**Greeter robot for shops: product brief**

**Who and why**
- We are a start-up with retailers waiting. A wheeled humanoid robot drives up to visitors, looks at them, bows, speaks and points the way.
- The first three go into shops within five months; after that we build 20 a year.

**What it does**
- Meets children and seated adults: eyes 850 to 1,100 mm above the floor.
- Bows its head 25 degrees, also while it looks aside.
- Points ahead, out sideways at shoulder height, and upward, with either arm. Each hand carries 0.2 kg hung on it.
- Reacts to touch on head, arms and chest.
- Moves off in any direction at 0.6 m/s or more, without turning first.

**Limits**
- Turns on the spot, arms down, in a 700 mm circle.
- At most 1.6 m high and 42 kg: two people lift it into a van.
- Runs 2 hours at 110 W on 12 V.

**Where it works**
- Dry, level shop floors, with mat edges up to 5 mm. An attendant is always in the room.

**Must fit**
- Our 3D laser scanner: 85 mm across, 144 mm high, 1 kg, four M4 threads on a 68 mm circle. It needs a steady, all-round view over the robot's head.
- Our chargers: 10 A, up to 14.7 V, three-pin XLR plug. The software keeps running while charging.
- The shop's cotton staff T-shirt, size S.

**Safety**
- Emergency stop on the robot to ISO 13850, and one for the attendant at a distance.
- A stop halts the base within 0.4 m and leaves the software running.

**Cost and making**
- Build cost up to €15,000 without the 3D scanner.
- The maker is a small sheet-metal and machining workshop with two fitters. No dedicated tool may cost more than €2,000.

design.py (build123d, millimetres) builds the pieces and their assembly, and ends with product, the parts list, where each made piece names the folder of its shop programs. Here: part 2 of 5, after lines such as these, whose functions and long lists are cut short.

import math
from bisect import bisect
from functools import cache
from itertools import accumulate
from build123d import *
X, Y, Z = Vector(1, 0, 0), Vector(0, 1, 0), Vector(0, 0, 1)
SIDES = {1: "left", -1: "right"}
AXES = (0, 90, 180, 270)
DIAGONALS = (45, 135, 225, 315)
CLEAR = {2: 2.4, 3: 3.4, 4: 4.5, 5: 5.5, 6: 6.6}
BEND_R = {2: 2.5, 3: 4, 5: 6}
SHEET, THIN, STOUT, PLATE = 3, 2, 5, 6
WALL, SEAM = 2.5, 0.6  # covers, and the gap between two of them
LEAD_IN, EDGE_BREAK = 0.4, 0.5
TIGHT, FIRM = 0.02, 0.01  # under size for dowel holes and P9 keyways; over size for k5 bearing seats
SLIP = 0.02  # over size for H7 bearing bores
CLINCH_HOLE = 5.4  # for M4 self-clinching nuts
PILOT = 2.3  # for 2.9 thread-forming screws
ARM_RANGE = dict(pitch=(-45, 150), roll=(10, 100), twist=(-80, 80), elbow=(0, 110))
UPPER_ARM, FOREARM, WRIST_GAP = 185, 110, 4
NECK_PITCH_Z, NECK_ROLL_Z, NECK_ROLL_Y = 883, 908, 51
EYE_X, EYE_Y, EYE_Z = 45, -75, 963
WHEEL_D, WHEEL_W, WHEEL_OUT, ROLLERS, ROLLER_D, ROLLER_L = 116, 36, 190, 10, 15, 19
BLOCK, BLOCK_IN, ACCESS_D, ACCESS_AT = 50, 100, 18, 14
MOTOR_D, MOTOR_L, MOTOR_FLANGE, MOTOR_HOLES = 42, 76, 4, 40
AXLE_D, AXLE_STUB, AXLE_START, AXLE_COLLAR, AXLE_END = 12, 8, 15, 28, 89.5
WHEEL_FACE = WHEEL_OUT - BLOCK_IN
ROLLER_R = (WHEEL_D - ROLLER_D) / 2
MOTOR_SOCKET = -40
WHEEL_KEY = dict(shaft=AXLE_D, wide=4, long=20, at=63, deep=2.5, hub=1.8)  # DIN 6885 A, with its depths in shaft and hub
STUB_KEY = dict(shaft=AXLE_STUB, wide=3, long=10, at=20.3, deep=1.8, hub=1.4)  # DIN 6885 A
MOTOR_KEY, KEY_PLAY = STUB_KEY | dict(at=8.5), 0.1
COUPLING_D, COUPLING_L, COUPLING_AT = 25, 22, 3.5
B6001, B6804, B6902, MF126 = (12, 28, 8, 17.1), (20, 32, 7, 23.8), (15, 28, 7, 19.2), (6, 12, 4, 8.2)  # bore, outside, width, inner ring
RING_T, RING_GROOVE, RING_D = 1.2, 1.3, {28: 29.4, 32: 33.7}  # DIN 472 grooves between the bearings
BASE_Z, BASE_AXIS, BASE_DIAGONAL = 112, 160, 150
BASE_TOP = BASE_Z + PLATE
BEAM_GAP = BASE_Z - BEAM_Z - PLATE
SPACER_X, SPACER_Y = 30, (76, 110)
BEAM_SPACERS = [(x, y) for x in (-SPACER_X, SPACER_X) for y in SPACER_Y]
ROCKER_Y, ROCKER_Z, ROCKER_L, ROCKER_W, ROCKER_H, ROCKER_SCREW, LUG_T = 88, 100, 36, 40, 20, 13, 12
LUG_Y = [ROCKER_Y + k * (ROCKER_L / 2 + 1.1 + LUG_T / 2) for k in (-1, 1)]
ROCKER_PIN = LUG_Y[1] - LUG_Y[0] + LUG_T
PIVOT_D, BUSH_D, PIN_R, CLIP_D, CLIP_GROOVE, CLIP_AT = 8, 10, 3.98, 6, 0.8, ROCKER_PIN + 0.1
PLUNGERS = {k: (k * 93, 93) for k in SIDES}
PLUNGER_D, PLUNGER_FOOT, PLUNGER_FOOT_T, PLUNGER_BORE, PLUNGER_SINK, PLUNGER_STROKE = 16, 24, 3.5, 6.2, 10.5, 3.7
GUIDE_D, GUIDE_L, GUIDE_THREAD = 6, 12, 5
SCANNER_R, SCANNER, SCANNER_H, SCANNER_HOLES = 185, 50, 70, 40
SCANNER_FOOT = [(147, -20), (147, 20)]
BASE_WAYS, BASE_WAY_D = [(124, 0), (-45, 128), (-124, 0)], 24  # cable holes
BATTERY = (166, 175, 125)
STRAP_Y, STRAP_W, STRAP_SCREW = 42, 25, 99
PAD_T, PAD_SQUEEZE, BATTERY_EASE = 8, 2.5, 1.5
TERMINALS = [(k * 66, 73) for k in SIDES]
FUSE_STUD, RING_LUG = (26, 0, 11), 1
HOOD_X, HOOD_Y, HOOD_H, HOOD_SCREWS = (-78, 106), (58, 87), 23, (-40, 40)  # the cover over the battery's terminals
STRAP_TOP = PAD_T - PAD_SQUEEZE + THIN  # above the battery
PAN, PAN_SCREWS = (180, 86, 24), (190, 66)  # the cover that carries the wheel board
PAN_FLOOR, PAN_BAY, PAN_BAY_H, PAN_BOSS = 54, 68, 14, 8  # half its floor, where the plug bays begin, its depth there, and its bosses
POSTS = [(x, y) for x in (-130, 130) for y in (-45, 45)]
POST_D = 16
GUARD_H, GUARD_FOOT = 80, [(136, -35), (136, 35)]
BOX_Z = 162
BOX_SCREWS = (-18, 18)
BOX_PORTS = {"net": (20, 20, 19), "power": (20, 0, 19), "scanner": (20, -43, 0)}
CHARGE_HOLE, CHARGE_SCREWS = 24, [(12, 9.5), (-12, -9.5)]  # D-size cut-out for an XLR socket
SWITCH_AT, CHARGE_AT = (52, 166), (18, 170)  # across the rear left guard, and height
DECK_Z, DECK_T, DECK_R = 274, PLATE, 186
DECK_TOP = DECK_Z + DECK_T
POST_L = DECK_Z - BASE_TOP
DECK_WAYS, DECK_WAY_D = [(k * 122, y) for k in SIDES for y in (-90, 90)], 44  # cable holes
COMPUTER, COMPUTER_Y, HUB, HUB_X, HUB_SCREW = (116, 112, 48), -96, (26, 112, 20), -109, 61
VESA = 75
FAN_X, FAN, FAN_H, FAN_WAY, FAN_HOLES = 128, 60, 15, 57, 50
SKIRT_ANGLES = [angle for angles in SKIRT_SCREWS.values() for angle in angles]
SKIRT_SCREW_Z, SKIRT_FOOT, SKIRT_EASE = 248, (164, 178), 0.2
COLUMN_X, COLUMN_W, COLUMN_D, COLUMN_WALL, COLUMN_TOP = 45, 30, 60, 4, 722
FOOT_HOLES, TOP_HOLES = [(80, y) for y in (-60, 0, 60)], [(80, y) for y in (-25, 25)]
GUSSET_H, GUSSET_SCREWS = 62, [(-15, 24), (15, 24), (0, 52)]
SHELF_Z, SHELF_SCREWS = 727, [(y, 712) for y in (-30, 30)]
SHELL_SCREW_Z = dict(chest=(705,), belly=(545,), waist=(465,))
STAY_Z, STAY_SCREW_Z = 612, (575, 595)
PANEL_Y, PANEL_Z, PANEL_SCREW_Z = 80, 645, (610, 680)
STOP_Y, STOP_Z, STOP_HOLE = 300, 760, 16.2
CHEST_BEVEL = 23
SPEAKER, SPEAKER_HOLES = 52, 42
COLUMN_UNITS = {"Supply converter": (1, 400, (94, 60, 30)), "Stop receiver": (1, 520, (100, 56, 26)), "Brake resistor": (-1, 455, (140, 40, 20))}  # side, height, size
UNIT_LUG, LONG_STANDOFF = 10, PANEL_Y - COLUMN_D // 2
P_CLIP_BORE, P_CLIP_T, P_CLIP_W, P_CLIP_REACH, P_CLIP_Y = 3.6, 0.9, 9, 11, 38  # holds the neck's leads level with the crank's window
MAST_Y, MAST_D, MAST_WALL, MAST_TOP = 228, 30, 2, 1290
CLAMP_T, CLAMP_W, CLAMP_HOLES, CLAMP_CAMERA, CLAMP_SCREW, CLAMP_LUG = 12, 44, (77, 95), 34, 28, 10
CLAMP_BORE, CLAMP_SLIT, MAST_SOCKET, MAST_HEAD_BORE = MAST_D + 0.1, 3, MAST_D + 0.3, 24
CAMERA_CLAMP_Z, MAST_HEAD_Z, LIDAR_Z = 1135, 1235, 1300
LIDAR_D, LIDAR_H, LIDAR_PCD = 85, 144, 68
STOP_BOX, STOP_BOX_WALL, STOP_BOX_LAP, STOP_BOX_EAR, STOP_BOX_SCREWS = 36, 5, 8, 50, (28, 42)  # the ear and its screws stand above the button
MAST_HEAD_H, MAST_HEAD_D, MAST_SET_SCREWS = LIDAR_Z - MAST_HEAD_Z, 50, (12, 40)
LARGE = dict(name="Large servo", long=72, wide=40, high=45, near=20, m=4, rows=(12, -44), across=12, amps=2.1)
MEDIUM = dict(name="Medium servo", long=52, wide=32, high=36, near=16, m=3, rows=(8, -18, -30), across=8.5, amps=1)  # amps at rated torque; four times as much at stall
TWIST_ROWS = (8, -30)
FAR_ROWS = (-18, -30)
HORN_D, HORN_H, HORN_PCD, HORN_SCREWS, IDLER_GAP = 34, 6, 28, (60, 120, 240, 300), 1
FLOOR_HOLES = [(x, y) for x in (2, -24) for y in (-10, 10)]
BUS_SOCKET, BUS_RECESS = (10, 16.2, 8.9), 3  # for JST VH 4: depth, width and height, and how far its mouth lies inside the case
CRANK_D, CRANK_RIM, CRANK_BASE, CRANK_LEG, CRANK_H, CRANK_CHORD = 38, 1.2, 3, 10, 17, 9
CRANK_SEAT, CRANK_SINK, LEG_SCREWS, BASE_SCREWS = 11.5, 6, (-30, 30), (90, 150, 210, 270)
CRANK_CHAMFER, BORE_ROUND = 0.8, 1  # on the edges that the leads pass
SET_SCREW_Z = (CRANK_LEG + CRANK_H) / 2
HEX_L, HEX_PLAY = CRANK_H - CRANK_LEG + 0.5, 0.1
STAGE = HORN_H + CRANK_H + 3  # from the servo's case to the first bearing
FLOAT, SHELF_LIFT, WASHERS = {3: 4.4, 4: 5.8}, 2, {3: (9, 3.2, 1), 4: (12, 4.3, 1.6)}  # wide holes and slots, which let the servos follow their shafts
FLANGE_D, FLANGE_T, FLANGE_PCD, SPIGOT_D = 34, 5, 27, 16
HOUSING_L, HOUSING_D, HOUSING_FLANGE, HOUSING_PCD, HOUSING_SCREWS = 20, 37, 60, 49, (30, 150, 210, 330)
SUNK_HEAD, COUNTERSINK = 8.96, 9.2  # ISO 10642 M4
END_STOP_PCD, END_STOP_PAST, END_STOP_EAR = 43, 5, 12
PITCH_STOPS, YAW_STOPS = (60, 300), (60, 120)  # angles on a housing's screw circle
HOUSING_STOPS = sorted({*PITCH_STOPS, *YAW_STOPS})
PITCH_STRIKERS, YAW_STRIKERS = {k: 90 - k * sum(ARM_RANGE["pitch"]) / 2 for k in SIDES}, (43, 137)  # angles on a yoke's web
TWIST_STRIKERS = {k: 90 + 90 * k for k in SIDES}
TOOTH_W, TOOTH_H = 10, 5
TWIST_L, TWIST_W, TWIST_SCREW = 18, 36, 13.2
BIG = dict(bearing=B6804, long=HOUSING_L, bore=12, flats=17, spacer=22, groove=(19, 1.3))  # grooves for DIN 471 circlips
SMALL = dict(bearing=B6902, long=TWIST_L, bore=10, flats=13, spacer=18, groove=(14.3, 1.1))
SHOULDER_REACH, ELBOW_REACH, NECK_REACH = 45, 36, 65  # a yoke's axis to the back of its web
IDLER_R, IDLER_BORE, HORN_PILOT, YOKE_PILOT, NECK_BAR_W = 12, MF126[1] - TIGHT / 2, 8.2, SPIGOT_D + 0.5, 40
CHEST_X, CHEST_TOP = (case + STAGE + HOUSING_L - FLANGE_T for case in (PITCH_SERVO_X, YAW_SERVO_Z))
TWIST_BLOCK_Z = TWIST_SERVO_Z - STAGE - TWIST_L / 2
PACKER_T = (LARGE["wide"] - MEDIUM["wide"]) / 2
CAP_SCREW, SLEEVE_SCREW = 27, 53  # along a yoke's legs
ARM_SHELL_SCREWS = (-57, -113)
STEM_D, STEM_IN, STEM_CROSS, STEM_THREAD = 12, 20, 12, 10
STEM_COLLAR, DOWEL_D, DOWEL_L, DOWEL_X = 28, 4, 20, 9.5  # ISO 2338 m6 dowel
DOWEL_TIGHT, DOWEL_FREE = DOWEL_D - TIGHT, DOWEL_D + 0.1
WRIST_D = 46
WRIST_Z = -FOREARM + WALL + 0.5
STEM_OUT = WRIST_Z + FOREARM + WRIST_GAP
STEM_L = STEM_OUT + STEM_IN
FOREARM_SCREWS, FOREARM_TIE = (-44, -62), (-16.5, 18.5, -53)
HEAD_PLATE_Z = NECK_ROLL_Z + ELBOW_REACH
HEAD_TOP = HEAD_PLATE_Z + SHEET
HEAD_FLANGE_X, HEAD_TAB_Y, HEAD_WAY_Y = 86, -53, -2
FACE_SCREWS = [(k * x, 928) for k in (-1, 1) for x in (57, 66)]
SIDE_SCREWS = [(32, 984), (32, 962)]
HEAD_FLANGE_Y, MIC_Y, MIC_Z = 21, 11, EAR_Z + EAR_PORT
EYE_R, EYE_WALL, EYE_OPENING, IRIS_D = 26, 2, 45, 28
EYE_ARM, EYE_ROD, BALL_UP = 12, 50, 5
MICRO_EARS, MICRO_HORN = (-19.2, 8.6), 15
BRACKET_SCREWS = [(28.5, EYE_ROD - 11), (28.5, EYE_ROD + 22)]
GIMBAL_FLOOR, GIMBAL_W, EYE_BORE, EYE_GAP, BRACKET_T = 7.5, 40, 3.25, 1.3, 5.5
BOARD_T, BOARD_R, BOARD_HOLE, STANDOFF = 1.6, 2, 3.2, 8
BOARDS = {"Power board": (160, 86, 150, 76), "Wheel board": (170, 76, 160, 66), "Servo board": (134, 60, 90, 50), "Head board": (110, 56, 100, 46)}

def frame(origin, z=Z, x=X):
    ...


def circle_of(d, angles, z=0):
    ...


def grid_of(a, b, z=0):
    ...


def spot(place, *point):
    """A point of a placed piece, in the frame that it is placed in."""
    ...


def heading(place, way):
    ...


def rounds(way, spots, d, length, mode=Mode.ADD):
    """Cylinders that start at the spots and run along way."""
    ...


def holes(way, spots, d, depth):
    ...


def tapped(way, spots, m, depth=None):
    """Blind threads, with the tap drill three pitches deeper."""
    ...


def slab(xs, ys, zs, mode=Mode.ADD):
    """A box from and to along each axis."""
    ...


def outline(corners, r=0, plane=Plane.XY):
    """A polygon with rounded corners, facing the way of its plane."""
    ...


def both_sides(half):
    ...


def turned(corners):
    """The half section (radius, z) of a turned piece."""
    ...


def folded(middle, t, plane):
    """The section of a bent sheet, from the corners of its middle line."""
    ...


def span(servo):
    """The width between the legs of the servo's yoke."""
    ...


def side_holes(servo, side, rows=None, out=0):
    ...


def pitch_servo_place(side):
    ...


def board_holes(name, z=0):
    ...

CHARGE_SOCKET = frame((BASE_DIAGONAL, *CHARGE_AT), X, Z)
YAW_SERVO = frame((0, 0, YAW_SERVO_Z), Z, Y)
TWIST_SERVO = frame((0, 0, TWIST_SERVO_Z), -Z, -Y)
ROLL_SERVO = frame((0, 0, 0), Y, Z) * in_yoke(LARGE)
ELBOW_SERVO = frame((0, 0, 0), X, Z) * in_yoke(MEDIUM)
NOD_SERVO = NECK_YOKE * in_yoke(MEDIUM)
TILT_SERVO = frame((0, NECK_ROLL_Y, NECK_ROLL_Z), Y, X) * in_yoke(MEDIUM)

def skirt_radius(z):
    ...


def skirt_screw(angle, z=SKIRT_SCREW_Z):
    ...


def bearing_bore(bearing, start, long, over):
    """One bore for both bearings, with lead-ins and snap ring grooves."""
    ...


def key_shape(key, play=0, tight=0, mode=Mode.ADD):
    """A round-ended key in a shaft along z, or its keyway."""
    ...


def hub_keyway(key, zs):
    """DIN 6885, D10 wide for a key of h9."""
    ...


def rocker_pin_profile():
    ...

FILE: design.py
def make_rocker_pin():
    with BuildPart() as pin:
        revolve(turned([(0, -3), *rocker_pin_profile(), (0, ROCKER_PIN + 3.8)]), Axis.Z)
        with BuildSketch(Plane.XY.offset(CLIP_AT)):  # groove for a DIN 6799 clip
            Circle(5)
            Circle(CLIP_D / 2, mode=Mode.SUBTRACT)
        extrude(amount=CLIP_GROOVE, mode=Mode.SUBTRACT)
    return pin.part


def plunger_profile():
    return [(PLUNGER_FOOT / 2, 0), (PLUNGER_FOOT / 2, PLUNGER_FOOT_T), (PLUNGER_D / 2, PLUNGER_FOOT_T), (PLUNGER_D / 2, BEAM_GAP - PLUNGER_STROKE)]


def make_rocker_plunger():
    """Its guide screw keeps it from following the axle down, so the axle is held square up to 14 N m. Its top is the rocker's stop."""
    with BuildPart() as plunger:
        revolve(turned([(0, 0), *plunger_profile(), (0, BEAM_GAP - PLUNGER_STROKE)]), Axis.Z)
        holes(Z, [(0, 0, 0)], PLUNGER_BORE, BEAM_GAP)
        holes(Z, [(0, 0, 0)], PLUNGER_SINK, BEAM_GAP - GUIDE_L)
    return plunger.part


def round_about(spots, angles, z):
    return [Vector(*p, z).rotate(Axis.Z, a) for a in angles for p in spots]


def base_blank():
    corner = BASE_DIAGONAL * math.sqrt(2) - BASE_AXIS
    with BuildPart() as plate:
        extrude(outline([(p.X, p.Y) for p in round_about([(BASE_AXIS, -corner), (BASE_AXIS, corner)], AXES, 0)], 5, Plane.XY.offset(BASE_Z)), amount=PLATE)
        holes(Z, [(*p, BASE_Z) for p in BASE_WAYS], BASE_WAY_D, PLATE)
        holes(Z, [(*p, BASE_Z) for p in POSTS], CLEAR[6], PLATE)
        holes(Z, [(x, -y, BASE_Z) for x, y in BEAM_SPACERS], 6, PLATE)
        holes(Z, [(*p, BASE_Z) for p in PLUNGERS.values()], 5, PLATE)
        holes(Z, [(0, MAST_Y - y, BASE_Z) for y in CLAMP_HOLES], 6, PLATE)
        holes(Z, grid_of(2 * STRAP_SCREW, 2 * STRAP_Y, BASE_Z), 5, PLATE)
        holes(Z, [(k * ROCKER_SCREW, y, BASE_Z) for k in SIDES for y in LUG_Y], 4, PLATE)
        holes(Z, round_about(SCANNER_FOOT, AXES, BASE_Z) + round_about(GUARD_FOOT, DIAGONALS, BASE_Z), 4, PLATE)
        holes(Z, grid_of(*PAN_SCREWS, BASE_Z), 3, PLATE)
    return plate.part


def make_base_plate():
    with BuildPart() as plate:
        add(base_blank())
        chamfer([edge for face in plate.faces().filter_by(Plane.XY) for edge in face.outer_wire().edges()], EDGE_BREAK)
    return plate.part


def make_scanner_plate():
    low = BASE_Z - SHEET
    with BuildPart() as plate:
        extrude(outline([(138, -31), (SCANNER_R + 28, -31), (SCANNER_R + 28, 31), (138, 31)], 3, Plane.XY.offset(low)), amount=SHEET)
        holes(Z, [(*p, low) for p in SCANNER_FOOT], CLEAR[4], SHEET)
        holes(Z, [(MAST_Y - CLAMP_HOLES[0], 0, low)], 8, SHEET)  # at the rear, room for the tip of a mast clamp screw
        holes(Z, [(SCANNER_R + k * SCANNER_HOLES / 2, k * SCANNER_HOLES / 2, low) for k in SIDES], CLEAR[3], SHEET)
    return plate.part


def make_battery_tray():
    lip, wide = BATTERY[1] / 2 + BEND_R[THIN] + THIN / 2, BATTERY[0] / 2
    with BuildPart() as tray:
        extrude(folded(both_sides([(lip, 19), (lip, THIN / 2)]), THIN, Plane.YZ), amount=65, both=True)
        slab((-wide, wide), (-STRAP_Y - STRAP_W / 2, STRAP_Y + STRAP_W / 2), (0, THIN))
        with BuildSketch(), Locations((0, STRAP_Y), (0, -STRAP_Y)):
            RectangleRounded(2 * STRAP_SCREW + 18, STRAP_W, 3)
        extrude(amount=THIN)
        holes(Z, grid_of(2 * STRAP_SCREW, 2 * STRAP_Y), CLEAR[5], THIN)
        holes(Z, grid_of(2 * SPACER_X, 2 * SPACER_Y[0]), 8, THIN)  # room for the tips of the axle beam's screws
    return tray.part


def make_battery_strap():
    side, top = BATTERY[0] / 2 + BATTERY_EASE + THIN / 2, BATTERY[2] + PAD_T - PAD_SQUEEZE + THIN / 2
    with BuildPart() as strap:
        extrude(folded(both_sides([(STRAP_SCREW + 9, THIN / 2), (side, THIN / 2), (side, top)]), THIN, Plane.XZ), amount=STRAP_W / 2, both=True)
        holes(Z, [(k * STRAP_SCREW, 0, 0) for k in SIDES], CLEAR[6], THIN)
        holes(Z, [(x, 0, top - THIN / 2) for x in HOOD_SCREWS], 3, THIN)
    return strap.part


def make_battery_pad():
    with BuildPart() as pad:
        with BuildSketch():
            RectangleRounded(BATTERY[0] - 16, STRAP_W - 2, 2)
        extrude(amount=PAD_T)
    return pad.part


def make_terminal_cover():
    """Stands on the battery, over both terminals and the fuse, and is screwed to the rear strap."""
    (left, right), (front, back) = HOOD_X, HOOD_Y
    with BuildPart() as cover:
        slab(HOOD_X, HOOD_Y, (0, HOOD_H))
        fillet(cover.edges().filter_by(Axis.Z), 3)
        slab((HOOD_SCREWS[0] - 8, HOOD_SCREWS[1] + 8), (STRAP_Y - 6, front), (STRAP_TOP, STRAP_TOP + 4))
        slab((left + THIN, right - THIN), (front + THIN, back - THIN), (0, HOOD_H - THIN), Mode.SUBTRACT)
        for x, z in ((TERMINALS[0][0] + FUSE_STUD[0], FUSE_STUD[2]), (TERMINALS[1][0], 0)):  # ways out for the leads
            slab((x - 6, x + 6), (back - THIN, back), (0, z + 7), Mode.SUBTRACT)
        holes(Z, [(x, STRAP_Y, STRAP_TOP) for x in HOOD_SCREWS], CLEAR[3], 4)
    return cover.part


def make_wheel_board_cover():
    """A tray that carries the board and keeps grit off it; z runs down from the base plate. The plugs stand free in a bay at each end."""
    (long, wide, deep), seat = PAN, STANDOFF + BOARD_T
    bosses = grid_of(*BOARDS["Wheel board"][2:], seat)
    with BuildPart() as cover:
        with BuildSketch():
            RectangleRounded(long, wide, 5)
        extrude(amount=seat + THIN)
        with BuildSketch(), GridLocations(*PAN_SCREWS, 2, 2):
            RectangleRounded(14, 10, 2)
        extrude(amount=SHEET)
        with BuildSketch():
            RectangleRounded(long - 2 * THIN, wide - 2 * THIN, 3)
        extrude(amount=deep, mode=Mode.SUBTRACT)
        slab((-long, long), (bosses[0].Y, bosses[1].Y), (STANDOFF, deep), Mode.SUBTRACT)
        for wall, mode in ((0, Mode.ADD), (THIN, Mode.SUBTRACT)):
            pan = [(PAN_BAY - wall, seat + SEAM), (PAN_BAY - wall, PAN_BAY_H - wall / 2), (PAN_FLOOR - wall / 2, deep - wall)]
            extrude(outline(both_sides(pan), plane=Plane.XZ), amount=wide / 2 - wall, both=True, mode=mode)
        for x, y, _ in bosses:
            slab((x - PAN_BOSS / 2, x + PAN_BOSS / 2), (y - math.copysign(PAN_BOSS / 2, y), math.copysign(wide / 2, y)), (seat, seat + PAN_BOSS))
        holes(Z, bosses, PILOT, PAN_BOSS)
        holes(Z, grid_of(*PAN_SCREWS), CLEAR[3], SHEET)
    return cover.part


def make_plain_guard():
    face, s = BASE_DIAGONAL - THIN / 2, math.sqrt(0.5)
    corner, wing = (BASE_AXIS - THIN / 2) / s - face, 51
    half = [(face - wing * s, corner + wing * s), (face, corner)]
    with BuildPart() as guard:
        extrude(folded([*half, *[(x, -y) for x, y in half[::-1]]], THIN, Plane.XY.offset(BASE_TOP + 0.5)), amount=GUARD_H, dir=Z)
        slab((140, 155), (-43, 43), (BASE_TOP, BASE_TOP + 7), Mode.SUBTRACT)
        extrude(folded([(128, BASE_TOP + THIN / 2), (face, BASE_TOP + THIN / 2), (face, BASE_TOP + 10)], THIN, Plane.XZ), amount=40, both=True)
        with Locations(*[Rot(0, 0, k * 45) * Pos(BASE_AXIS, 0, BASE_TOP) for k in SIDES]):  # for the mast clamp
            Box(10, 30, 46, mode=Mode.SUBTRACT)
        holes(Z, [(*p, BASE_TOP) for p in GUARD_FOOT], CLEAR[4], THIN)
    return guard.part


def make_sensor_guard():
    with BuildPart() as guard:
        add(make_plain_guard())
        holes(-X, [(BASE_DIAGONAL, y, BOX_Z) for y in BOX_SCREWS], CLEAR[3], THIN)
    return guard.part


def make_switch_guard():
    with BuildPart() as guard:
        add(make_plain_guard())
        with Locations((BASE_DIAGONAL, *SWITCH_AT)):  # rocker switch cut-out 28.5 x 22, 0.2 longer in this thickness
            Box(10, 22, 28.7, mode=Mode.SUBTRACT)
        holes(-X, [CHARGE_SOCKET.position], CHARGE_HOLE, THIN)
        holes(-X, [spot(CHARGE_SOCKET, *p, 0) for p in CHARGE_SCREWS], 3, THIN)
    return guard.part


def make_post():
    with BuildPart() as post:
        rounds(Z, [(0, 0, 0)], POST_D, POST_L)
        chamfer(post.edges().filter_by(GeomType.CIRCLE), 0.5)
        tapped(Z, [(0, 0, 0)], 6)
        tapped(-Z, [(0, 0, POST_L)], 6)
    return post.part


def make_deck():
    with BuildPart() as deck:
        rounds(Z, [(0, 0, DECK_Z)], 2 * DECK_R, DECK_T)
        holes(Z, [(*p, DECK_Z) for p in DECK_WAYS], DECK_WAY_D, DECK_T)
        holes(Z, [(FAN_X, 0, DECK_Z)], FAN_WAY, DECK_T)
        holes(Z, [p + X * FAN_X for p in grid_of(FAN_HOLES, FAN_HOLES, DECK_Z)], 4, DECK_T)
        holes(Z, [(*p, DECK_Z) for p in POSTS], CLEAR[6], DECK_T)
        holes(Z, [(k * x, y, DECK_Z) for k in SIDES for x, y in FOOT_HOLES], 6, DECK_T)
        holes(Z, round_about([(r, 0) for r in SKIRT_FOOT], SKIRT_ANGLES, DECK_Z), 4, DECK_T)
        holes(Z, [p + Y * COMPUTER_Y for p in grid_of(VESA, VESA, DECK_Z)], CLEAR[4], DECK_T)  # VESA 75
        holes(Z, [(HUB_X, k * HUB_SCREW, DECK_Z) for k in SIDES] + board_holes("Power board", -STANDOFF - DECK_T), 3, DECK_T)
    return deck.part


def make_skirt_bracket():
    leg = [(skirt_radius(z) - WALL - SKIRT_EASE - SHEET / 2, z) for z in (DECK_TOP + SHEET / 2, SKIRT_SCREW_Z - 9)]
    with BuildPart() as bracket:
        extrude(folded([(SKIRT_FOOT[0] - 7, DECK_TOP + SHEET / 2), *leg], SHEET, Plane.XZ), amount=8, both=True)
        holes(Z, [(r, 0, DECK_TOP) for r in SKIRT_FOOT], CLEAR[4], SHEET)
        holes(heading(skirt_screw(0), -Z), [skirt_screw(0).position], CLINCH_HOLE, 8)
    return bracket.part


# ---------------------------------------------------------------- column, chest and mast

def unit_place(name):
    """On the outer face of a column: x is up, and y points to the back on the right and to the front on the left."""
    side, z, _ = COLUMN_UNITS[name]
    return frame((side * (COLUMN_X + COLUMN_W / 2), 0, z), X * side, Z)


def unit_screws(name, z=0):
    long = COLUMN_UNITS[name][2][0]
    return [Vector(k * (long - UNIT_LUG) / 2, 0, z) for k in SIDES]


def column_threads():
    """The tapped holes of each wall: the way in, the spots and the size."""
    front, back = -COLUMN_D / 2, COLUMN_D / 2
    covers = [z for heights in SHELL_SCREW_Z.values() for z in heights]
    gussets = [(y, end + way * z) for y, z in GUSSET_SCREWS for end, way in ((DECK_TOP, 1), (SHELF_Z, -1))]
    units = {k: [(0, z + p.X) for name, (side, z, _) in COLUMN_UNITS.items() if side == k for p in unit_screws(name)] for k in SIDES}
    return [*[(-X * k, [(k * COLUMN_W / 2, *p) for p in gussets + units[k]], 4) for k in SIDES],
            (Y, [(0, front, z) for z in covers], 4), (Y, [(0, front, z) for z in PANEL_SCREW_Z], 3),
            (-Y, [(0, back, z) for z in (*covers, *STAY_SCREW_Z)], 4), (-Y, [(0, back, p.Z) for p in board_holes("Servo board")[:2]], 3)]


def make_column():
    with BuildPart() as column:
        with BuildSketch(Plane.XY.offset(DECK_TOP)):
            Rectangle(COLUMN_W, COLUMN_D)
            Rectangle(COLUMN_W - 2 * COLUMN_WALL, COLUMN_D - 2 * COLUMN_WALL, mode=Mode.SUBTRACT)
        extrude(amount=COLUMN_TOP - DECK_TOP)
        for way, spots, m in column_threads():
            holes(way, spots, m, COLUMN_WALL)
    return column.part


def gusset(foot_holes, m):
    face, half = COLUMN_X + COLUMN_W / 2, foot_holes[-1][1] + 11
    with BuildPart() as angle:
        extrude(folded([(91, SHEET / 2), (face + SHEET / 2, SHEET / 2), (face + SHEET / 2, GUSSET_H + 1)], SHEET, Plane.XZ), amount=half + 1, both=True)
        extrude(outline(both_sides([(half, -20), (half, 24), (14, GUSSET_H)]), 5, Plane.YZ), amount=100, mode=Mode.INTERSECT)
        holes(Z, [(*p, 0) for p in foot_holes], CLEAR[m], SHEET)
        holes(X, [(face, *p) for p in GUSSET_SCREWS], CLEAR[4], SHEET)
    return angle.part


def make_foot_gusset():
    return gusset(FOOT_HOLES, 6)


def make_top_gusset():
    return gusset(TOP_HOLES, 4)


def make_chest_hoop():
    side, top, low = CHEST_X - SHEET / 2, CHEST_TOP - SHEET / 2, 703
    with BuildPart() as hoop:
        extrude(folded(both_sides([(side, low - 1), (side, top - CHEST_BEVEL), (side - CHEST_BEVEL, top)]), SHEET, Plane.XZ), amount=46, both=True)
        extrude(outline(both_sides([(42, low), (42, 755), (32, 772), (32, 830)]), 4, Plane.YZ), amount=110, both=True, mode=Mode.INTERSECT)
        for place, tips in ((pitch_servo_place(1), PITCH_STOPS), (pitch_servo_place(-1), PITCH_STOPS), (YAW_SERVO, YAW_STOPS)):  # room for the end stop screws' tips
            holes(heading(place, Z), [spot(place, 0, 0, STAGE)], HOUSING_D + 0.3, HOUSING_L)
            holes(heading(place, Z), [spot(place, *p) for p in circle_of(HOUSING_PCD, HOUSING_SCREWS + tips, STAGE)], CLEAR[4], HOUSING_L)
        with BuildSketch(Plane.YZ), Locations(*SHELF_SCREWS):
            SlotCenterToCenter(SHELF_LIFT, CLEAR[4], rotation=90)
        extrude(amount=CHEST_X, both=True, mode=Mode.SUBTRACT)
    return hoop.part


def make_chest_shelf():
    side, level = CHEST_X - 1.5 * SHEET, SHELF_Z + SHEET / 2
    with BuildPart() as shelf:
        extrude(folded(both_sides([(side, 703), (side, level)]), SHEET, Plane.XZ), amount=42, both=True)
        with BuildSketch(Plane.XY.offset(SHELF_Z)):
            RectangleRounded(172, 110, 5)
        extrude(amount=SHEET)
        holes(X, [(-CHEST_X, *p) for p in SHELF_SCREWS], CLINCH_HOLE, 2 * CHEST_X)
        holes(-Z, [spot(pitch_servo_place(k), *p) for k in SIDES for p in side_holes(LARGE, 1)], FLOAT[4], SHEET)
        holes(-Z, [spot(YAW_SERVO, *p, -MEDIUM["high"]) for p in FLOOR_HOLES], FLOAT[3], SHEET)
        holes(Z, [(k * x, y, SHELF_Z) for k in SIDES for x, y in TOP_HOLES], CLINCH_HOLE, SHEET)
        holes(Z, [(-P_CLIP_REACH, P_CLIP_Y, SHELF_Z)], 3, SHEET)
    return shelf.part


def make_speaker_panel():
    with BuildPart() as panel:
        with BuildSketch():
            RectangleRounded(110, 84, 5)
        extrude(amount=SHEET)
        holes(Z, [(0, 0, 0)], SPEAKER - 4, SHEET)
        holes(Z, grid_of(SPEAKER_HOLES, SPEAKER_HOLES), 3, SHEET)
        holes(Z, grid_of(2 * COLUMN_X, PANEL_SCREW_Z[1] - PANEL_SCREW_Z[0]), CLEAR[3], SHEET)
    return panel.part


def make_mast_stay():
    back, level = COLUMN_D / 2, STAY_Z + SHEET / 2
    with BuildPart() as stay:
        extrude(outline(both_sides([(55, STAY_SCREW_Z[0] - 9), (55, STAY_SCREW_Z[1] + 8)]), 4, Plane.XZ.offset(-back - SHEET)), amount=SHEET)
        extrude(folded([(back + SHEET / 2, STAY_SCREW_Z[1]), (back + SHEET / 2, level), (MAST_Y - CLAMP_HOLES[0] + 10, level)], SHEET, Plane.YZ), amount=20, both=True)
        holes(Y, [(k * COLUMN_X, back, z) for k in SIDES for z in STAY_SCREW_Z], CLEAR[4], SHEET)
        holes(Z, [(0, MAST_Y - y, STAY_Z) for y in CLAMP_HOLES], CLEAR[6], SHEET)
    return stay.part


def clamp_blank():
    with BuildPart() as blank:
        with BuildSketch() as plan:
            Circle(CLAMP_W / 2)
            Rectangle(26, CLAMP_HOLES[1] + 10, align=(Align.CENTER, Align.MAX))
            Rectangle(2 * CLAMP_LUG, CLAMP_SCREW + 7, align=(Align.CENTER, Align.MIN))
            fillet([v for v in plan.vertices() if 1 < abs(v.Y) < CLAMP_W / 2], 9.5)
            fillet([v for v in plan.vertices() if abs(v.Y) > CLAMP_SCREW], 2)
        extrude(amount=CLAMP_T)
    return blank.part


def make_mast_clamp():
    with BuildPart() as clamp:
        add(clamp_blank())
        holes(Z, [(0, 0, 0)], CLAMP_BORE, CLAMP_T)
        slab((-CLAMP_SLIT / 2, CLAMP_SLIT / 2), (0, 40), (0, CLAMP_T), Mode.SUBTRACT)
        holes(Z, [(0, -y, 0) for y in (*CLAMP_HOLES, CLAMP_CAMERA)], CLEAR[6], CLAMP_T)
        holes(X, [(0, CLAMP_SCREW, CLAMP_T / 2)], CLEAR[4], 2 * CLAMP_LUG)
        holes(-X, [(0, CLAMP_SCREW, CLAMP_T / 2)], 4, 2 * CLAMP_LUG)
    return clamp.part


def make_mast():
    with BuildPart() as mast:
        with BuildSketch(Plane.XY.offset(BASE_TOP)):
            Circle(MAST_D / 2)
            Circle(MAST_D / 2 - MAST_WALL, mode=Mode.SUBTRACT)
        extrude(amount=MAST_TOP - BASE_TOP)
        holes(-Y, [(0, MAST_D / 2, STOP_Z + z) for z in STOP_BOX_SCREWS], 3, 2 * MAST_WALL)
    return mast.part


def make_stop_box():
    """Drawn about the mast, which closes its front. The lead leaves through the slot below."""
    back, seat, half = STOP_Y - MAST_Y, MAST_D / 2 + STOUT, STOP_BOX / 2
    room = half - STOP_BOX_WALL
    with BuildPart() as box:
        for top, end in ((half, back), (STOP_BOX_EAR, seat)):
            extrude(outline([(-half, -half), (half, -half), (half, top), (-half, top)], 4, Plane.XZ.offset(-STOP_BOX_LAP)), amount=STOP_BOX_LAP - end)
        slab((-room, room), (0, back - SHEET), (-room, room), Mode.SUBTRACT)
        slab((-5, 5), (0, 36), (-half, 0), Mode.SUBTRACT)
        holes(Z, [(0, (MAST_D - MAST_SOCKET) / 2, -half)], MAST_SOCKET, half + STOP_BOX_EAR)
        holes(-Y, [(0, back, 0)], STOP_HOLE, SHEET)
        holes(-Y, [(0, seat, z) for z in STOP_BOX_SCREWS], CLEAR[3], 2 * STOUT)
    return box.part


def mast_head_profile():
    r = MAST_HEAD_D / 2
    return [(r - 3, 0), (r, 3), (r, MAST_HEAD_H - PLATE), (39, MAST_HEAD_H - PLATE), (39, MAST_HEAD_H)]


def make_mast_head():
    with BuildPart() as head:
        revolve(turned([(0, 0), *mast_head_profile(), (0, MAST_HEAD_H)]), Axis.Z)
        holes(Z, [(0, 0, 0)], MAST_SOCKET, MAST_TOP - MAST_HEAD_Z)
        holes(Z, [(0, 0, 0)], MAST_HEAD_BORE, MAST_HEAD_H)
        holes(-Z, circle_of(LIDAR_PCD, DIAGONALS, MAST_HEAD_H), CLEAR[4], PLATE)
        holes(Y, [(0, 0, z) for z in MAST_SET_SCREWS], 5, 30)
    return head.part

# ---------------------------------------------------------------- joints

def shaft_profile(stage):
    """From the crank's end to the yoke's pilot, with z counted from the servo's case."""
    r, shoulder, low, top = stage["bearing"][0] / 2, stage["bearing"][0] / 2 + 1, HORN_H + CRANK_LEG, STAGE + stage["long"]
    face = top + 1 + FLANGE_T
    return [(r - 0.5, low), (r - 0.02, low + 0.5), (r - 0.02, STAGE - 0.5), (r + FIRM / 2, STAGE), (r + FIRM / 2, top), (shoulder, top), (shoulder, top + 1),
            (FLANGE_D / 2, top + 1), (FLANGE_D / 2, face), (SPIGOT_D / 2, face), (SPIGOT_D / 2, face + SHEET - 0.5), (SPIGOT_D / 2 - 0.5, face + SHEET)]


def hollow_shaft(stage):
    profile, bore, (groove_d, groove_w) = shaft_profile(stage), stage["bore"] / 2, stage["groove"]
    low, top = profile[0][1], profile[-1][1]
    with BuildPart() as shaft:
        revolve(turned([(bore, low), *profile, (bore, top)]), Axis.Z)
        fillet(shaft.edges().filter_by(GeomType.CIRCLE).group_by(SortBy.RADIUS)[0], BORE_ROUND)
        with BuildSketch(Plane.XY.offset(low)):  # hexagon for the crank
            Circle(FLANGE_D / 2)
            RegularPolygon((stage["flats"] - HEX_PLAY) / 2, 6, major_radius=False, rotation=30, mode=Mode.SUBTRACT)
        extrude(amount=HEX_L, mode=Mode.SUBTRACT)
        with BuildSketch(Plane.XY.offset(STAGE)):  # circlip groove
            Circle(FLANGE_D / 2)
            Circle(groove_d / 2, mode=Mode.SUBTRACT)
        extrude(amount=-groove_w, mode=Mode.SUBTRACT)
        holes(-Z, circle_of(FLANGE_PCD, DIAGONALS, top - SHEET), 4, FLANGE_T)
    return shaft.part


def make_shoulder_shaft():
    return hollow_shaft(BIG)


def make_twist_shaft():
    return hollow_shaft(SMALL)


def spacer_sizes(stage):
    """Outside, bore and length of the tube between the inner rings."""
    return stage["spacer"], stage["bearing"][0] + 0.1, stage["long"] - 2 * stage["bearing"][2]


def crank_profile():
    """Its waist leaves a chamfer on both rims of the window."""
    r, c = CRANK_D / 2, CRANK_CHAMFER
    return [(r, -CRANK_RIM), (r, CRANK_BASE - c), (r - c, CRANK_BASE), (r - c, CRANK_LEG), (r, CRANK_LEG + c), (r, CRANK_H)]


def crank(stage):
    """A steel hub, centred on the servo's horn by its rim and held by six screws, with a broached hexagon. Wires leave the shaft through its window."""
    with BuildPart() as piece:
        revolve(turned([(0, -CRANK_RIM), *crank_profile(), (0, CRANK_H)]), Axis.Z)
        holes(-Z, [(0, 0, 0)], HORN_D + TIGHT, CRANK_RIM)
        with BuildSketch():
            RegularPolygon(stage["flats"] / 2, 6, major_radius=False, rotation=30)
        extrude(amount=CRANK_H, mode=Mode.SUBTRACT)
        slab((-CRANK_D, CRANK_CHORD), (-CRANK_D, CRANK_D), (CRANK_BASE, CRANK_LEG), Mode.SUBTRACT)
        holes(Z, circle_of(HORN_PCD, LEG_SCREWS + BASE_SCREWS), CLEAR[3], CRANK_H)
        holes(Z, circle_of(HORN_PCD, LEG_SCREWS, CRANK_SEAT) + circle_of(HORN_PCD, BASE_SCREWS, CRANK_LEG), CRANK_SINK, CRANK_H)
        holes(-X, [(0, 0, SET_SCREW_Z)], 4, CRANK_D)
    return piece.part


def make_shoulder_crank():
    return crank(BIG)


def make_twist_crank():
    return crank(SMALL)


def housing_profile():
    r, neck = HOUSING_D / 2, HOUSING_L - FLANGE_T
    return [(r - 0.5, 0), (r, 0.5), (r, neck), (HOUSING_FLANGE / 2, neck), (HOUSING_FLANGE / 2, HOUSING_L)]


def make_bearing_housing():
    with BuildPart() as housing:
        revolve(turned([(0, 0), *housing_profile(), (0, HOUSING_L)]), Axis.Z)
        bearing_bore(B6804, 0, HOUSING_L, SLIP)
        with Locations(*circle_of(HOUSING_PCD, HOUSING_SCREWS, HOUSING_L)):
            CounterSinkHole(CLEAR[4] / 2, COUNTERSINK / 2, FLANGE_T, 90)
        holes(-Z, circle_of(HOUSING_PCD, HOUSING_STOPS, HOUSING_L), 4, FLANGE_T)
    return housing.part


def make_twist_block():
    with BuildPart() as block:
        with BuildSketch():
            RectangleRounded(TWIST_W, LARGE["wide"], 2)
        extrude(amount=TWIST_L)
        bearing_bore(B6902, 0, TWIST_L, SLIP)
        for side in SIDES:
            tapped(-Y * side, [(k * TWIST_SCREW, side * LARGE["wide"] / 2, TWIST_L / 2) for k in SIDES], 3)
    return block.part


def yoke_line(servo, reach, past_horn, past_idler):
    leg, web = (span(servo) + SHEET) / 2, reach - SHEET / 2
    return [(-past_horn, leg), (web, leg), (web, -leg), (-past_idler, -leg)]


NECK_BAR = yoke_line(MEDIUM, NECK_REACH, 14, IDLER_R)


def on_web(reach, angles):
    """Seats of end stop screws on the back of a yoke's web."""
    return [Vector(reach, p.X, p.Y) for p in circle_of(END_STOP_PCD, angles)]


def yoke_holes(reach, cover_screw=None):
    holes(Z, circle_of(HORN_PCD, HORN_SCREWS), CLEAR[3], 40)
    holes(Z, [(0, 0, 0)], HORN_PILOT, 40)
    holes(-Z, [(0, 0, 0)], IDLER_BORE, 40)
    holes(-X, [(reach, 0, 0)], YOKE_PILOT, SHEET)
    holes(-X, [(reach, p.X, p.Y) for p in circle_of(FLANGE_PCD, DIAGONALS)], CLEAR[4], SHEET)
    if cover_screw:
        holes(Z, [(cover_screw, 0, -40)], 3, 80)


def yoke(servo, reach, wide):
    """A U on the servo's axis z: the leg at +z takes the horn, the other the idler bearing; the web lies at +x."""
    with BuildPart() as piece:
        extrude(folded(yoke_line(servo, reach, wide, wide), SHEET, Plane.XZ), amount=wide / 2, both=True)
        for side, r in ((1, wide / 2), (-1, IDLER_R)):  # the round ends of the legs
            with BuildSketch():
                with Locations((reach - 12, 0)):
                    Rectangle(200, 100, align=(Align.MAX, Align.CENTER))
                Circle(r, mode=Mode.SUBTRACT)
                Polygon((0, r), (0, -r), (reach - 12, -wide / 2), (reach - 12, wide / 2), align=None, mode=Mode.SUBTRACT)
            extrude(amount=side * 40, mode=Mode.SUBTRACT)
    return piece.part


def make_shoulder_yoke():
    """Of steel, to bear the large servo's stall torque. It has an end stop thread for each side of the robot."""
    with BuildPart() as piece:
        add(yoke(LARGE, SHOULDER_REACH, 48))
        yoke_holes(SHOULDER_REACH, CAP_SCREW)
        holes(-X, on_web(SHOULDER_REACH, PITCH_STRIKERS.values()), 5, SHEET)
    return piece.part


def make_short_yoke():
    """Its web has an ear for the end stop screw of each arm."""
    with BuildPart() as piece:
        add(yoke(MEDIUM, ELBOW_REACH, 38))
        with BuildSketch(Plane.YZ.offset(ELBOW_REACH)):
            SlotCenterToCenter(END_STOP_PCD, END_STOP_EAR)
        extrude(amount=-SHEET)
        yoke_holes(ELBOW_REACH)
        holes(-X, on_web(ELBOW_REACH, TWIST_STRIKERS.values()), 4, SHEET)
    return piece.part


def make_neck_yoke():
    """Too deep for the brake, so it is bent from flat bar."""
    with BuildPart() as piece:
        extrude(folded(NECK_BAR, SHEET, Plane.XZ), amount=NECK_BAR_W / 2, both=True)
        yoke_holes(NECK_REACH, SLEEVE_SCREW)
        holes(-X, on_web(NECK_REACH, YAW_STRIKERS), 5, SHEET)
    return piece.part


def spar_holes(x):
    """For the roll servo, the twist servo and the twist block, on the plane at x."""
    groups = ([spot(ROLL_SERVO, *p) for p in side_holes(LARGE, 1)], [spot(TWIST_SERVO, *p) for p in side_holes(MEDIUM, 1, TWIST_ROWS)],
              [Vector(0, k * TWIST_SCREW, TWIST_BLOCK_Z) for k in SIDES])
    return [[Vector(x, p.Y, p.Z) for p in spots] for spots in groups]


def make_upper_arm_spar():
    low = TWIST_BLOCK_Z - TWIST_L / 2
    roll, twist, block = spar_holes(0)
    flank = END_STOP_PCD / 2 * math.cos(math.radians(ARM_RANGE["twist"][1] + END_STOP_PAST)) - HEADS["Cap screw"][1][4][0] / 2
    with BuildPart() as spar:
        extrude(outline(both_sides([(18, 18), (18, -52), (35, -68), (35, -100), (18, -118), (18, low)]), 4, Plane.YZ), amount=SHEET)
        with BuildSketch(Plane.YZ), Locations((flank - TOOTH_W / 2, low)):  # end stop of the twist
            RectangleRounded(TOOTH_W, 2 * TOOTH_H, 0.5)
        extrude(amount=SHEET)
        holes(X, roll, CLEAR[4], SHEET)
        holes(X, twist + block, CLEAR[3], SHEET)
        holes(X, [(0, 0, z) for z in ARM_SHELL_SCREWS], 3, SHEET)
    return spar.part


def make_spar_packer():
    twist = spar_holes(0)[1]
    with BuildPart() as packer:
        with BuildSketch(Plane.YZ), Locations((sum(p.Y for p in twist) / 4, sum(p.Z for p in twist) / 4)):
            RectangleRounded(48, 28, 3)
        extrude(amount=PACKER_T)
        holes(X, twist, CLEAR[3], PACKER_T)
    return packer.part


def make_forearm_spar():
    back = MEDIUM["wide"] / 2
    with BuildPart() as spar:
        extrude(folded([(back + STOUT / 2, -11), (back + STOUT / 2, WRIST_Z + STOUT / 2), (-11, WRIST_Z + STOUT / 2)], STOUT, Plane.YZ), amount=14, both=True)
        holes(Y, [spot(ELBOW_SERVO, *p) for p in side_holes(MEDIUM, -1, FAR_ROWS)], CLEAR[3], STOUT)
        holes(Y, [(0, back, z) for z in FOREARM_SCREWS], 3, STOUT)
        holes(Z, [(0, 0, WRIST_Z)], CLEAR[5], STOUT)
        holes(Z, [(-DOWEL_X, 0, WRIST_Z)], DOWEL_FREE, STOUT)
    return spar.part


def stem_profile():
    r, collar = STEM_D / 2, STEM_COLLAR / 2
    return [(collar - 0.5, 0), (collar, 0.5), (collar, STEM_OUT), (r, STEM_OUT), (r, STEM_L - 0.5), (r - 0.5, STEM_L)]


def make_hand_stem():
    """A dowel through its collar enters the spar on one side and the hand on the other, so neither can turn."""
    with BuildPart() as stem:
        revolve(turned([(0, 0), *stem_profile(), (0, STEM_L)]), Axis.Z)
        holes(Z, [(DOWEL_X, 0, 0)], DOWEL_TIGHT, STEM_OUT)
        tapped(Z, [(0, 0, 0)], 5, STEM_THREAD)
        holes(Y, [(0, -STEM_D, STEM_OUT + STEM_CROSS)], 3, 2 * STEM_D)
    return stem.part


def make_wrist_spacer():
    with BuildPart() as spacer:
        rounds(Z, [(0, 0, 0)], WRIST_D, WRIST_GAP)
        holes(Z, [(0, 0, 0)], STEM_COLLAR + 0.3, WRIST_GAP)
    return spacer.part


def make_neck_link():
    """From the back of the pitch servo to the underside of the roll servo."""
    back, top = MEDIUM["wide"] / 2, NECK_ROLL_Z - MEDIUM["wide"] / 2
    seats = [spot(TILT_SERVO, *p) for p in side_holes(MEDIUM, 1, TWIST_ROWS)]
    with BuildPart() as link:
        extrude(folded([(back + STOUT / 2, NECK_PITCH_Z + 36), (back + STOUT / 2, top - STOUT / 2), (45, top - STOUT / 2)], STOUT, Plane.YZ), amount=14, both=True)
        extrude(outline([(-36, 33), (14, 33), (14, 64), (-36, 64)], 3, Plane.XY.offset(top - STOUT)), amount=STOUT)
        holes(Y, [spot(NOD_SERVO, *p) for p in side_holes(MEDIUM, 1, FAR_ROWS)], CLEAR[3], STOUT)
        holes(-Z, seats, CLEAR[3], STOUT)
    return link.part


def eye_place(side):
    return Pos(side * EYE_X, EYE_Y, EYE_Z)


PAN_SERVO = frame((-2 * EYE_ARM, EYE_ROD, HEAD_TOP - EYE_Z), Z, -Y)
LIFT_SERVO = frame((BALL_UP + MICRO_HORN, EYE_ROD, 0), -X, -Y)


def make_head_frame():
    side, level, tab = HEAD_FLANGE_X - SHEET / 2, HEAD_PLATE_Z + SHEET / 2, HEAD_TAB_Y + SHEET / 2
    with BuildPart() as plate:
        extrude(outline(both_sides([(78.5, -42), (78.5, 48), (56, 76)]), 3, Plane.XY.offset(HEAD_PLATE_Z)), amount=SHEET)
        extrude(folded(both_sides([(side, 1006), (side, level)]), SHEET, Plane.XZ.offset(-HEAD_FLANGE_Y)), amount=20, both=True)
        for k in SIDES:
            extrude(folded([(-30, level), (tab, level), (tab, FACE_SCREWS[0][1] - 6)], SHEET, Plane.YZ.offset(k * 61.5)), amount=9.5, both=True)
            with BuildSketch(Plane.XY.offset(HEAD_PLATE_Z)), Locations((k * EYE_X, EYE_Y + 20)):  # the finger that carries an eye
                SlotCenterToCenter(40, 8, rotation=90)
            extrude(amount=SHEET)
            holes(Z, [(k * EYE_X, EYE_Y, HEAD_PLATE_Z)], 2, SHEET)
            with Locations(eye_place(k) * PAN_SERVO * Pos(sum(MICRO_EARS) / 2, 0)):
                Box(23.3, 12.7, 10, mode=Mode.SUBTRACT)
            holes(-Z, [spot(eye_place(k) * PAN_SERVO, x, 0, 0) for x in MICRO_EARS], 2, SHEET)
            holes(Z, [(k * EYE_X + x, EYE_Y + y, HEAD_PLATE_Z) for x, y in BRACKET_SCREWS], 3, SHEET)
        holes(Y, [(x, HEAD_TAB_Y, z) for x, z in FACE_SCREWS], CLEAR[3], SHEET)
        holes(X, [(-100, *p) for p in SIDE_SCREWS], 3, 200)
        holes(X, [(-100, MIC_Y, MIC_Z)], 10, 200)
        holes(Z, [p + Y * NECK_ROLL_Y for p in circle_of(FLANGE_PCD, DIAGONALS, HEAD_PLATE_Z)], CLINCH_HOLE, SHEET)
        holes(-Z, board_holes("Head board", -STANDOFF), 3, SHEET)
        holes(Z, [(0, HEAD_WAY_Y, HEAD_PLATE_Z)], BASE_WAY_D, SHEET)
    return plate.part


def make_eye_bracket():
    """Holds the tilt servo; drawn about the eye's centre."""
    face, floor = BALL_UP + MICRO_HORN, HEAD_TOP - EYE_Z
    ends = (EYE_ROD - 15, EYE_ROD + 26)
    with BuildPart() as bracket:
        slab((face, face + 11.8), ends, (floor, floor + SHEET))
        slab((face, face + BRACKET_T), ends, (floor, 5))
        with Locations(LIFT_SERVO * Pos(sum(MICRO_EARS) / 2, 0)):
            Box(23.4, 12.8, 2 * BRACKET_T, mode=Mode.SUBTRACT)
        holes(X, [spot(LIFT_SERVO, x, 0, 0) for x in MICRO_EARS], 1.7, BRACKET_T)
        holes(Z, [(*p, floor) for p in BRACKET_SCREWS], CLEAR[3], SHEET)
    return bracket.part


def make_eye_gimbal():
    floor, step, half = HEAD_TOP - EYE_Z, HEAD_TOP - EYE_Z + MICRO_HORN, GIMBAL_W / 2
    with BuildPart() as gimbal:
        extrude(outline([(-11, floor), (11, floor), (half, -6), (half, 4), (16.5, 4), (16.5, -5), (12, floor + GIMBAL_FLOOR), (-8, floor + GIMBAL_FLOOR),
                         (-8, step), (-16.5, step), (-16.5, 4), (-half, 4), (-half, -6)], plane=Plane.XZ), amount=4, both=True)
        holes(Z, [(0, 0, floor)], EYE_BORE, GIMBAL_FLOOR)
        for side in SIDES:
            holes(X * side, [(side * 16, 0, 0)], EYE_BORE, 5)
        holes(-Z, [(-EYE_ARM, 0, step)], 1.6, 6)
    return gimbal.part


# ---------------------------------------------------------------- bought parts

HEADS = {"Cap screw": ("ISO4762", {2: (3.8, 2, 1.5), 3: (5.5, 3, 2.5), 4: (7, 4, 3), 5: (8.5, 5, 4), 6: (10, 6, 5)}),
         "Button screw": ("ISO7380", {3: (5.7, 1.65, 2), 4: (7.6, 2.2, 2.5), 5: (9.5, 2.75, 3)}),
         "Countersunk screw": ("ISO10642", {4: (SUNK_HEAD, 0, 2.5)}),
         "Pan screw": ("ISO7045", {3: (5.6, 2.4, 0), 4: (8, 3.1, 0)}),
         "Tapping screw": ("TAPPING", {2.2: (4.2, 1.8, 0), 2.9: (5.5, 2.4, 0)}),
         "Set screw": ("ISO4026", {4: (0, 0, 2), 5: (0, 0, 2.5)})}  # the standard; head diameter, head height and key by size


def make_screw(name):
    kind, _, size = name.rpartition(" ")
    d, length = map(float, size.lstrip("M").split("x"))
    across, high, key = HEADS[kind][1][d]
    with BuildPart() as screw:
        rounds(-Z, [(0, 0, 0)], d, length)
        if high:
            rounds(Z, [(0, 0, 0)], across, high)
            chamfer(screw.edges().sort_by(Axis.Z)[-1], high * (0.1 if kind == "Cap screw" else 0.45 if not key else 0.7))
        elif across:
            revolve(turned([(0, 0), (across / 2, 0), (0, -across / 2)]), Axis.Z)
        with BuildSketch(Plane.XY.offset(high)):
            if key:
                RegularPolygon(key / 2, 6, major_radius=False)
            else:
                Rectangle(d, d / 4)
                Rectangle(d / 4, d)
        extrude(amount=-0.4 * d, mode=Mode.SUBTRACT)
    return screw.part


def ring(outside, bore, high):
    with BuildPart() as piece:
        rounds(Z, [(0, 0, 0)], outside, high)
        holes(Z, [(0, 0, 0)], bore, high)
    return piece.part


def make_inner_ring(bearing):
    return ring(bearing[3], bearing[0], bearing[2])


def make_outer_ring(bearing, flange=0):
    with BuildPart() as piece:
        rounds(Z, [(0, 0, 0)], bearing[1], bearing[2])
        if flange:
            rounds(-Z, [(0, 0, bearing[2])], bearing[1] + 2 * flange, flange)
        holes(Z, [(0, 0, 0)], bearing[3] + 0.1, bearing[2])
    return piece.part


def make_snap_ring(bearing):
    outside, wide = RING_D[bearing[1]], bearing[1] / 10
    with BuildPart() as piece:
        add(ring(outside, outside - 2 * wide, RING_T))
        slab((0, 30), (-2.5, 2.5), (0, RING_T), Mode.SUBTRACT)
    return piece.part


def make_shaft_circlip(stage):
    d, wide = stage["groove"]
    with BuildPart() as piece:
        add(ring(d + 4.5, d, wide - 0.1))
        slab((0, 30), (-1.5, 1.5), (0, wide), Mode.SUBTRACT)
    return piece.part


def sockets(servo):
    """The heights of the two bus sockets in each end of the case."""
    return 7 - servo["high"], -9


def make_servo_case(servo):
    far = servo["near"] - servo["long"]
    with BuildPart() as case:
        slab((far, servo["near"]), (-servo["wide"] / 2, servo["wide"] / 2), (-servo["high"], 0))
        fillet(case.edges().filter_by(Axis.Z), 3)
        holes(-Z, [(0, 0, 0)], 10.1, 6)
        tapped(Z, [(0, 0, -servo["high"])], 4, 8)
        for side in SIDES:
            holes(-Y * side, side_holes(servo, side), servo["m"], 7)
        if servo is MEDIUM:
            holes(Z, [(*p, -servo["high"]) for p in FLOOR_HOLES], 3, 7)
        with Locations(*[(x, 0, z) for x in (far, servo["near"]) for z in sockets(servo)]):
            Box(2 * BUS_SOCKET[0], *BUS_SOCKET[1:], mode=Mode.SUBTRACT)
    return case.part


def servo_threads(servo):
    sides = [thread(servo["m"], p, p - Y * (7 * k)) for k in SIDES for p in side_holes(servo, k)]
    floor = [thread(m, (*p, -servo["high"]), (*p, deep - servo["high"])) for m, deep, spots in ((4, 8, [(0, 0)]), (3, 7, FLOOR_HOLES * (servo is MEDIUM))) for p in spots]
    return sides + floor


HORN_HOLES = circle_of(HORN_PCD, range(0, 360, 30), HORN_H)


def make_servo_horn():
    with BuildPart() as horn:
        rounds(Z, [(0, 0, -6)], 10, 7)
        rounds(Z, [(0, 0, 0.5)], HORN_D, HORN_H - 0.5)
        holes(-Z, HORN_HOLES, 3, HORN_H - 0.5)
    return horn.part


def make_shoulder_screw(d, long, m, threaded, head):
    """Its shoulder seats on z = 0."""
    with BuildPart() as screw:
        rounds(-Z, [(0, 0, 0)], m, threaded)
        rounds(Z, [(0, 0, 0)], d, long)
        rounds(Z, [(0, 0, long)], d + 2, head)
        with BuildSketch(Plane.XY.offset(long + head)):
            RegularPolygon(d / 4, 6, major_radius=False)
        extrude(amount=-head, mode=Mode.SUBTRACT)
    return screw.part


def make_micro_servo_case():
    middle = sum(MICRO_EARS) / 2
    with BuildPart() as case:
        slab((middle - 11.4, middle + 11.4), (-6.1, 6.1), (-15.9, 6.8))
        slab((middle - 16.1, middle + 16.1), (-6.1, 6.1), (0, 2.5))
        rounds(Z, [(0, 0, 6.8)], 11.6, 4)
        holes(-Z, [(0, 0, 10.8)], 4.9, 4)
        holes(Z, [(x, 0, 0) for x in MICRO_EARS], 2.3, 2.5)
    return case.part


def make_micro_servo_horn():
    with BuildPart() as horn:
        rounds(Z, [(0, 0, 6.8)], 4.8, 5)
        rounds(Z, [(0, 0, 11.3)], 7.2, MICRO_HORN - 11.3)
        with BuildSketch(Plane.XY.offset(MICRO_HORN)), Locations((EYE_ARM / 2, 0)):
            SlotCenterToCenter(EYE_ARM, 5.5)
        extrude(amount=-3)
        holes(-Z, [(EYE_ARM, 0, MICRO_HORN)], 1.6, 3)
    return horn.part


def make_ball_stud():
    """The ball's centre is the origin; the thread points down."""
    with BuildPart() as stud:
        Sphere(2.4)
        rounds(-Z, [(0, 0, 0)], 1.8, BALL_UP)
        rounds(-Z, [(0, 0, -BALL_UP)], 2, 4)
        with BuildSketch(Plane.XY.offset(-BALL_UP)):
            RegularPolygon(2, 6, major_radius=False)
        extrude(amount=1.2)
    return stud.part


def make_eye_rod():
    with BuildPart() as rod:
        rounds(Y, [(0, 3, 0)], 1.8, EYE_ROD - 6)
        with Locations((0, 0, 0), (0, EYE_ROD, 0)):
            Cylinder(3.7, 2)
            Sphere(2.44, mode=Mode.SUBTRACT)
    return rod.part


def make_eye_camera():
    """It looks along z from the eye's centre."""
    with BuildPart() as camera:
        rounds(Z, [(0, 0, 19.5)], IRIS_D, 7)
        rounds(Z, [(0, 0, 12)], 14, 8)
        Sphere(EYE_R, mode=Mode.INTERSECT)
        holes(Z, [(0, 0, EYE_R - 1.5)], 10, 2)
    return camera.part


def make_pin(d, long):
    with BuildPart() as pin:
        rounds(Z, [(0, 0, 0)], d, long)
        chamfer(pin.edges().filter_by(GeomType.CIRCLE), 0.3)
    return pin.part


def make_wheel_motor():
    with BuildPart() as motor:
        with BuildSketch():
            RectangleRounded(BLOCK - 1, BLOCK - 1, 4)
        extrude(amount=-MOTOR_FLANGE)
        rounds(-Z, [(0, 0, 0)], MOTOR_D, MOTOR_L)
        rounds(Z, [(0, 0, 0)], B6001[1] - 0.06, 2)
        holes(-Z, [(0, 0, 2)], AXLE_STUB + 0.1, 14)
        holes(-Z, grid_of(MOTOR_HOLES, MOTOR_HOLES), CLEAR[4], MOTOR_FLANGE)
        with Locations((MOTOR_D / 2, 0, MOTOR_SOCKET)):  # Micro-Fit 2 x 4
            Box(4, 10, 16)
            Box(8, 7.2, 13.2, mode=Mode.SUBTRACT)
    return motor.part


def make_motor_shaft():
    with BuildPart() as shaft:
        rounds(Z, [(0, 0, -12)], AXLE_STUB, AXLE_START + 11)
        key_shape(MOTOR_KEY)
    return shaft.part


def make_key(key):
    with BuildPart() as piece:
        key_shape(key)
    return piece.part


def make_coupling():  # its slits and two clamp screws are left out
    with BuildPart() as coupling:
        add(ring(COUPLING_D, AXLE_STUB, COUPLING_L))
        hub_keyway(STUB_KEY, (0, COUPLING_L))
    return coupling.part


ROLLER_ROWS = [Pos(0, 0, WHEEL_FACE - WHEEL_W / 4 - k * WHEEL_W / 2) * Rot(0, 0, (1 - k) * 180 / ROLLERS) for k in (0, 1)]


def make_omni_wheel():
    with BuildPart() as wheel:
        for row in ROLLER_ROWS:
            with BuildSketch(Plane(row)):
                Circle(WHEEL_D / 2 - 4)
                with PolarLocations(ROLLER_R + 4, ROLLERS):
                    RectangleRounded(ROLLER_D + 9, 13, 2, mode=Mode.SUBTRACT)
            extrude(amount=WHEEL_W / 4, both=True)
            with Locations(row), PolarLocations(ROLLER_R, ROLLERS):
                Box(ROLLER_D + 1, ROLLER_L + 1, ROLLER_D + 0.6, mode=Mode.SUBTRACT)
            with BuildSketch(Plane(row)):  # the roller pins lie between two plates
                Circle(WHEEL_D)
                Circle(ROLLER_R - 1.5, mode=Mode.SUBTRACT)
            extrude(amount=1.5, both=True, mode=Mode.SUBTRACT)
        rounds(Z, [(0, 0, BLOCK)], 16.5, 5)
        holes(Z, [(0, 0, BLOCK)], AXLE_D, 50)
        hub_keyway(WHEEL_KEY, (BLOCK, WHEEL_KEY["at"] + WHEEL_KEY["long"]))
        holes(-Z, circle_of(44, range(0, 360, 72), WHEEL_FACE), 5, 1)
    return wheel.part


def make_roller_row():  # each roller turns on a pin of its own; a row is drawn as one piece
    end = math.sqrt((WHEEL_D / 2) ** 2 - (ROLLER_L / 2) ** 2) - ROLLER_R
    with BuildPart() as roller:
        with BuildSketch():
            with BuildLine():
                ThreePointArc((end, -ROLLER_L / 2), (ROLLER_D / 2, 0), (end, ROLLER_L / 2))
                Polyline((end, ROLLER_L / 2), (0, ROLLER_L / 2), (0, -ROLLER_L / 2), (end, -ROLLER_L / 2))
            make_face()
        revolve(axis=Axis.Y)
    with BuildPart() as row:
        with BuildSketch():
            RegularPolygon(ROLLER_R + 1.5, ROLLERS, major_radius=False, rotation=180 / ROLLERS)
            RegularPolygon(ROLLER_R - 1.5, ROLLERS, major_radius=False, rotation=180 / ROLLERS, mode=Mode.SUBTRACT)
        extrude(amount=1.5, both=True)
        with PolarLocations(ROLLER_R, ROLLERS):
            add(roller.part)
    return row.part


def make_rocker_bush():
    with BuildPart() as bush:
        revolve(turned([(4.02, -9), (5.02, -9), (5.02, 0), (7.5, 0), (7.5, 1), (4.02, 1)]), Axis.Z)
    return bush.part


def make_rocker_clip():
    with BuildPart() as clip:
        add(ring(12, 6, 0.7))
        slab((0, 10), (-2.6, 2.6), (0, 1), Mode.SUBTRACT)
    return clip.part


def make_standoff(long, stud):
    with BuildPart() as standoff:
        with BuildSketch():
            RegularPolygon(2.75, 6, major_radius=False)
        extrude(amount=long)
        rounds(-Z, [(0, 0, 0)], 3, stud)
        holes(-Z, [(0, 0, long)], 3, 6.5)
    return standoff.part


def make_floor_scanner():
    """It hangs by its base, which is z = 0."""
    with BuildPart() as scanner:
        with BuildSketch():
            RectangleRounded(SCANNER, SCANNER, 4)
        extrude(amount=-36)
        revolve(turned([(0, -36), (23, -36), (23, -42), (21.5, -43), (19.5, -62), (20.5, -63), (19, -SCANNER_H), (0, -SCANNER_H)]), Axis.Z)
        holes(-Z, [(k * SCANNER_HOLES / 2, k * SCANNER_HOLES / 2, 0) for k in SIDES], 3, 7)
    return scanner.part


def make_corner_scanner():
    """Its back is x = 0."""
    with BuildPart() as scanner:
        slab((0, SCANNER), (-SCANNER / 2, SCANNER / 2), (-19, 19))
        fillet(scanner.edges().filter_by(Axis.Z), 3)
        holes(X, [(0, y, 0) for y in BOX_SCREWS], 3, 7)
    return scanner.part


def make_corner_scanner_head():
    with BuildPart() as head:
        revolve(turned([(0, 0), (21, 0), (19, -21), (16, -24), (0, -24)]), Axis.Z)
    return head.part


def make_interface_box():
    with BuildPart() as box:
        slab((0, 40), (-40, 40), (-19, 19))
        fillet(box.edges().filter_by(Axis.X), 3)
        holes(X, [(0, y, 0) for y in BOX_SCREWS], 3, 7)
        with Locations(BOX_PORTS["net"]):  # RJ45
            Box(8.3, 11.8, 5, mode=Mode.SUBTRACT)
        holes(-Z, [BOX_PORTS["power"]], 6, 10)  # barrel 5.5 x 2.1
        rounds(Y, [BOX_PORTS["scanner"]], 12, 4)  # M12
    return box.part


def make_battery_fuse():
    with BuildPart() as fuse:
        slab((-7, 12), (-7, 7), (0, 1))
        slab((10, 36), (-8, 8), (0, FUSE_STUD[2]))
        holes(Z, [(0, 0, 0)], 5.3, 1)
        holes(-Z, [FUSE_STUD], 5, 10)
    return fuse.part


def make_grommet(hole, plate):  # the butt joint of the strip is left out
    r = hole / 2
    with BuildPart() as grommet:
        revolve(turned([(r - 1, -1), (r + 1, -1), (r + 1, 0), (r, 0), (r, plate), (r + 1, plate), (r + 1, plate + 1), (r - 1, plate + 1)]), Axis.Z)
    return grommet.part
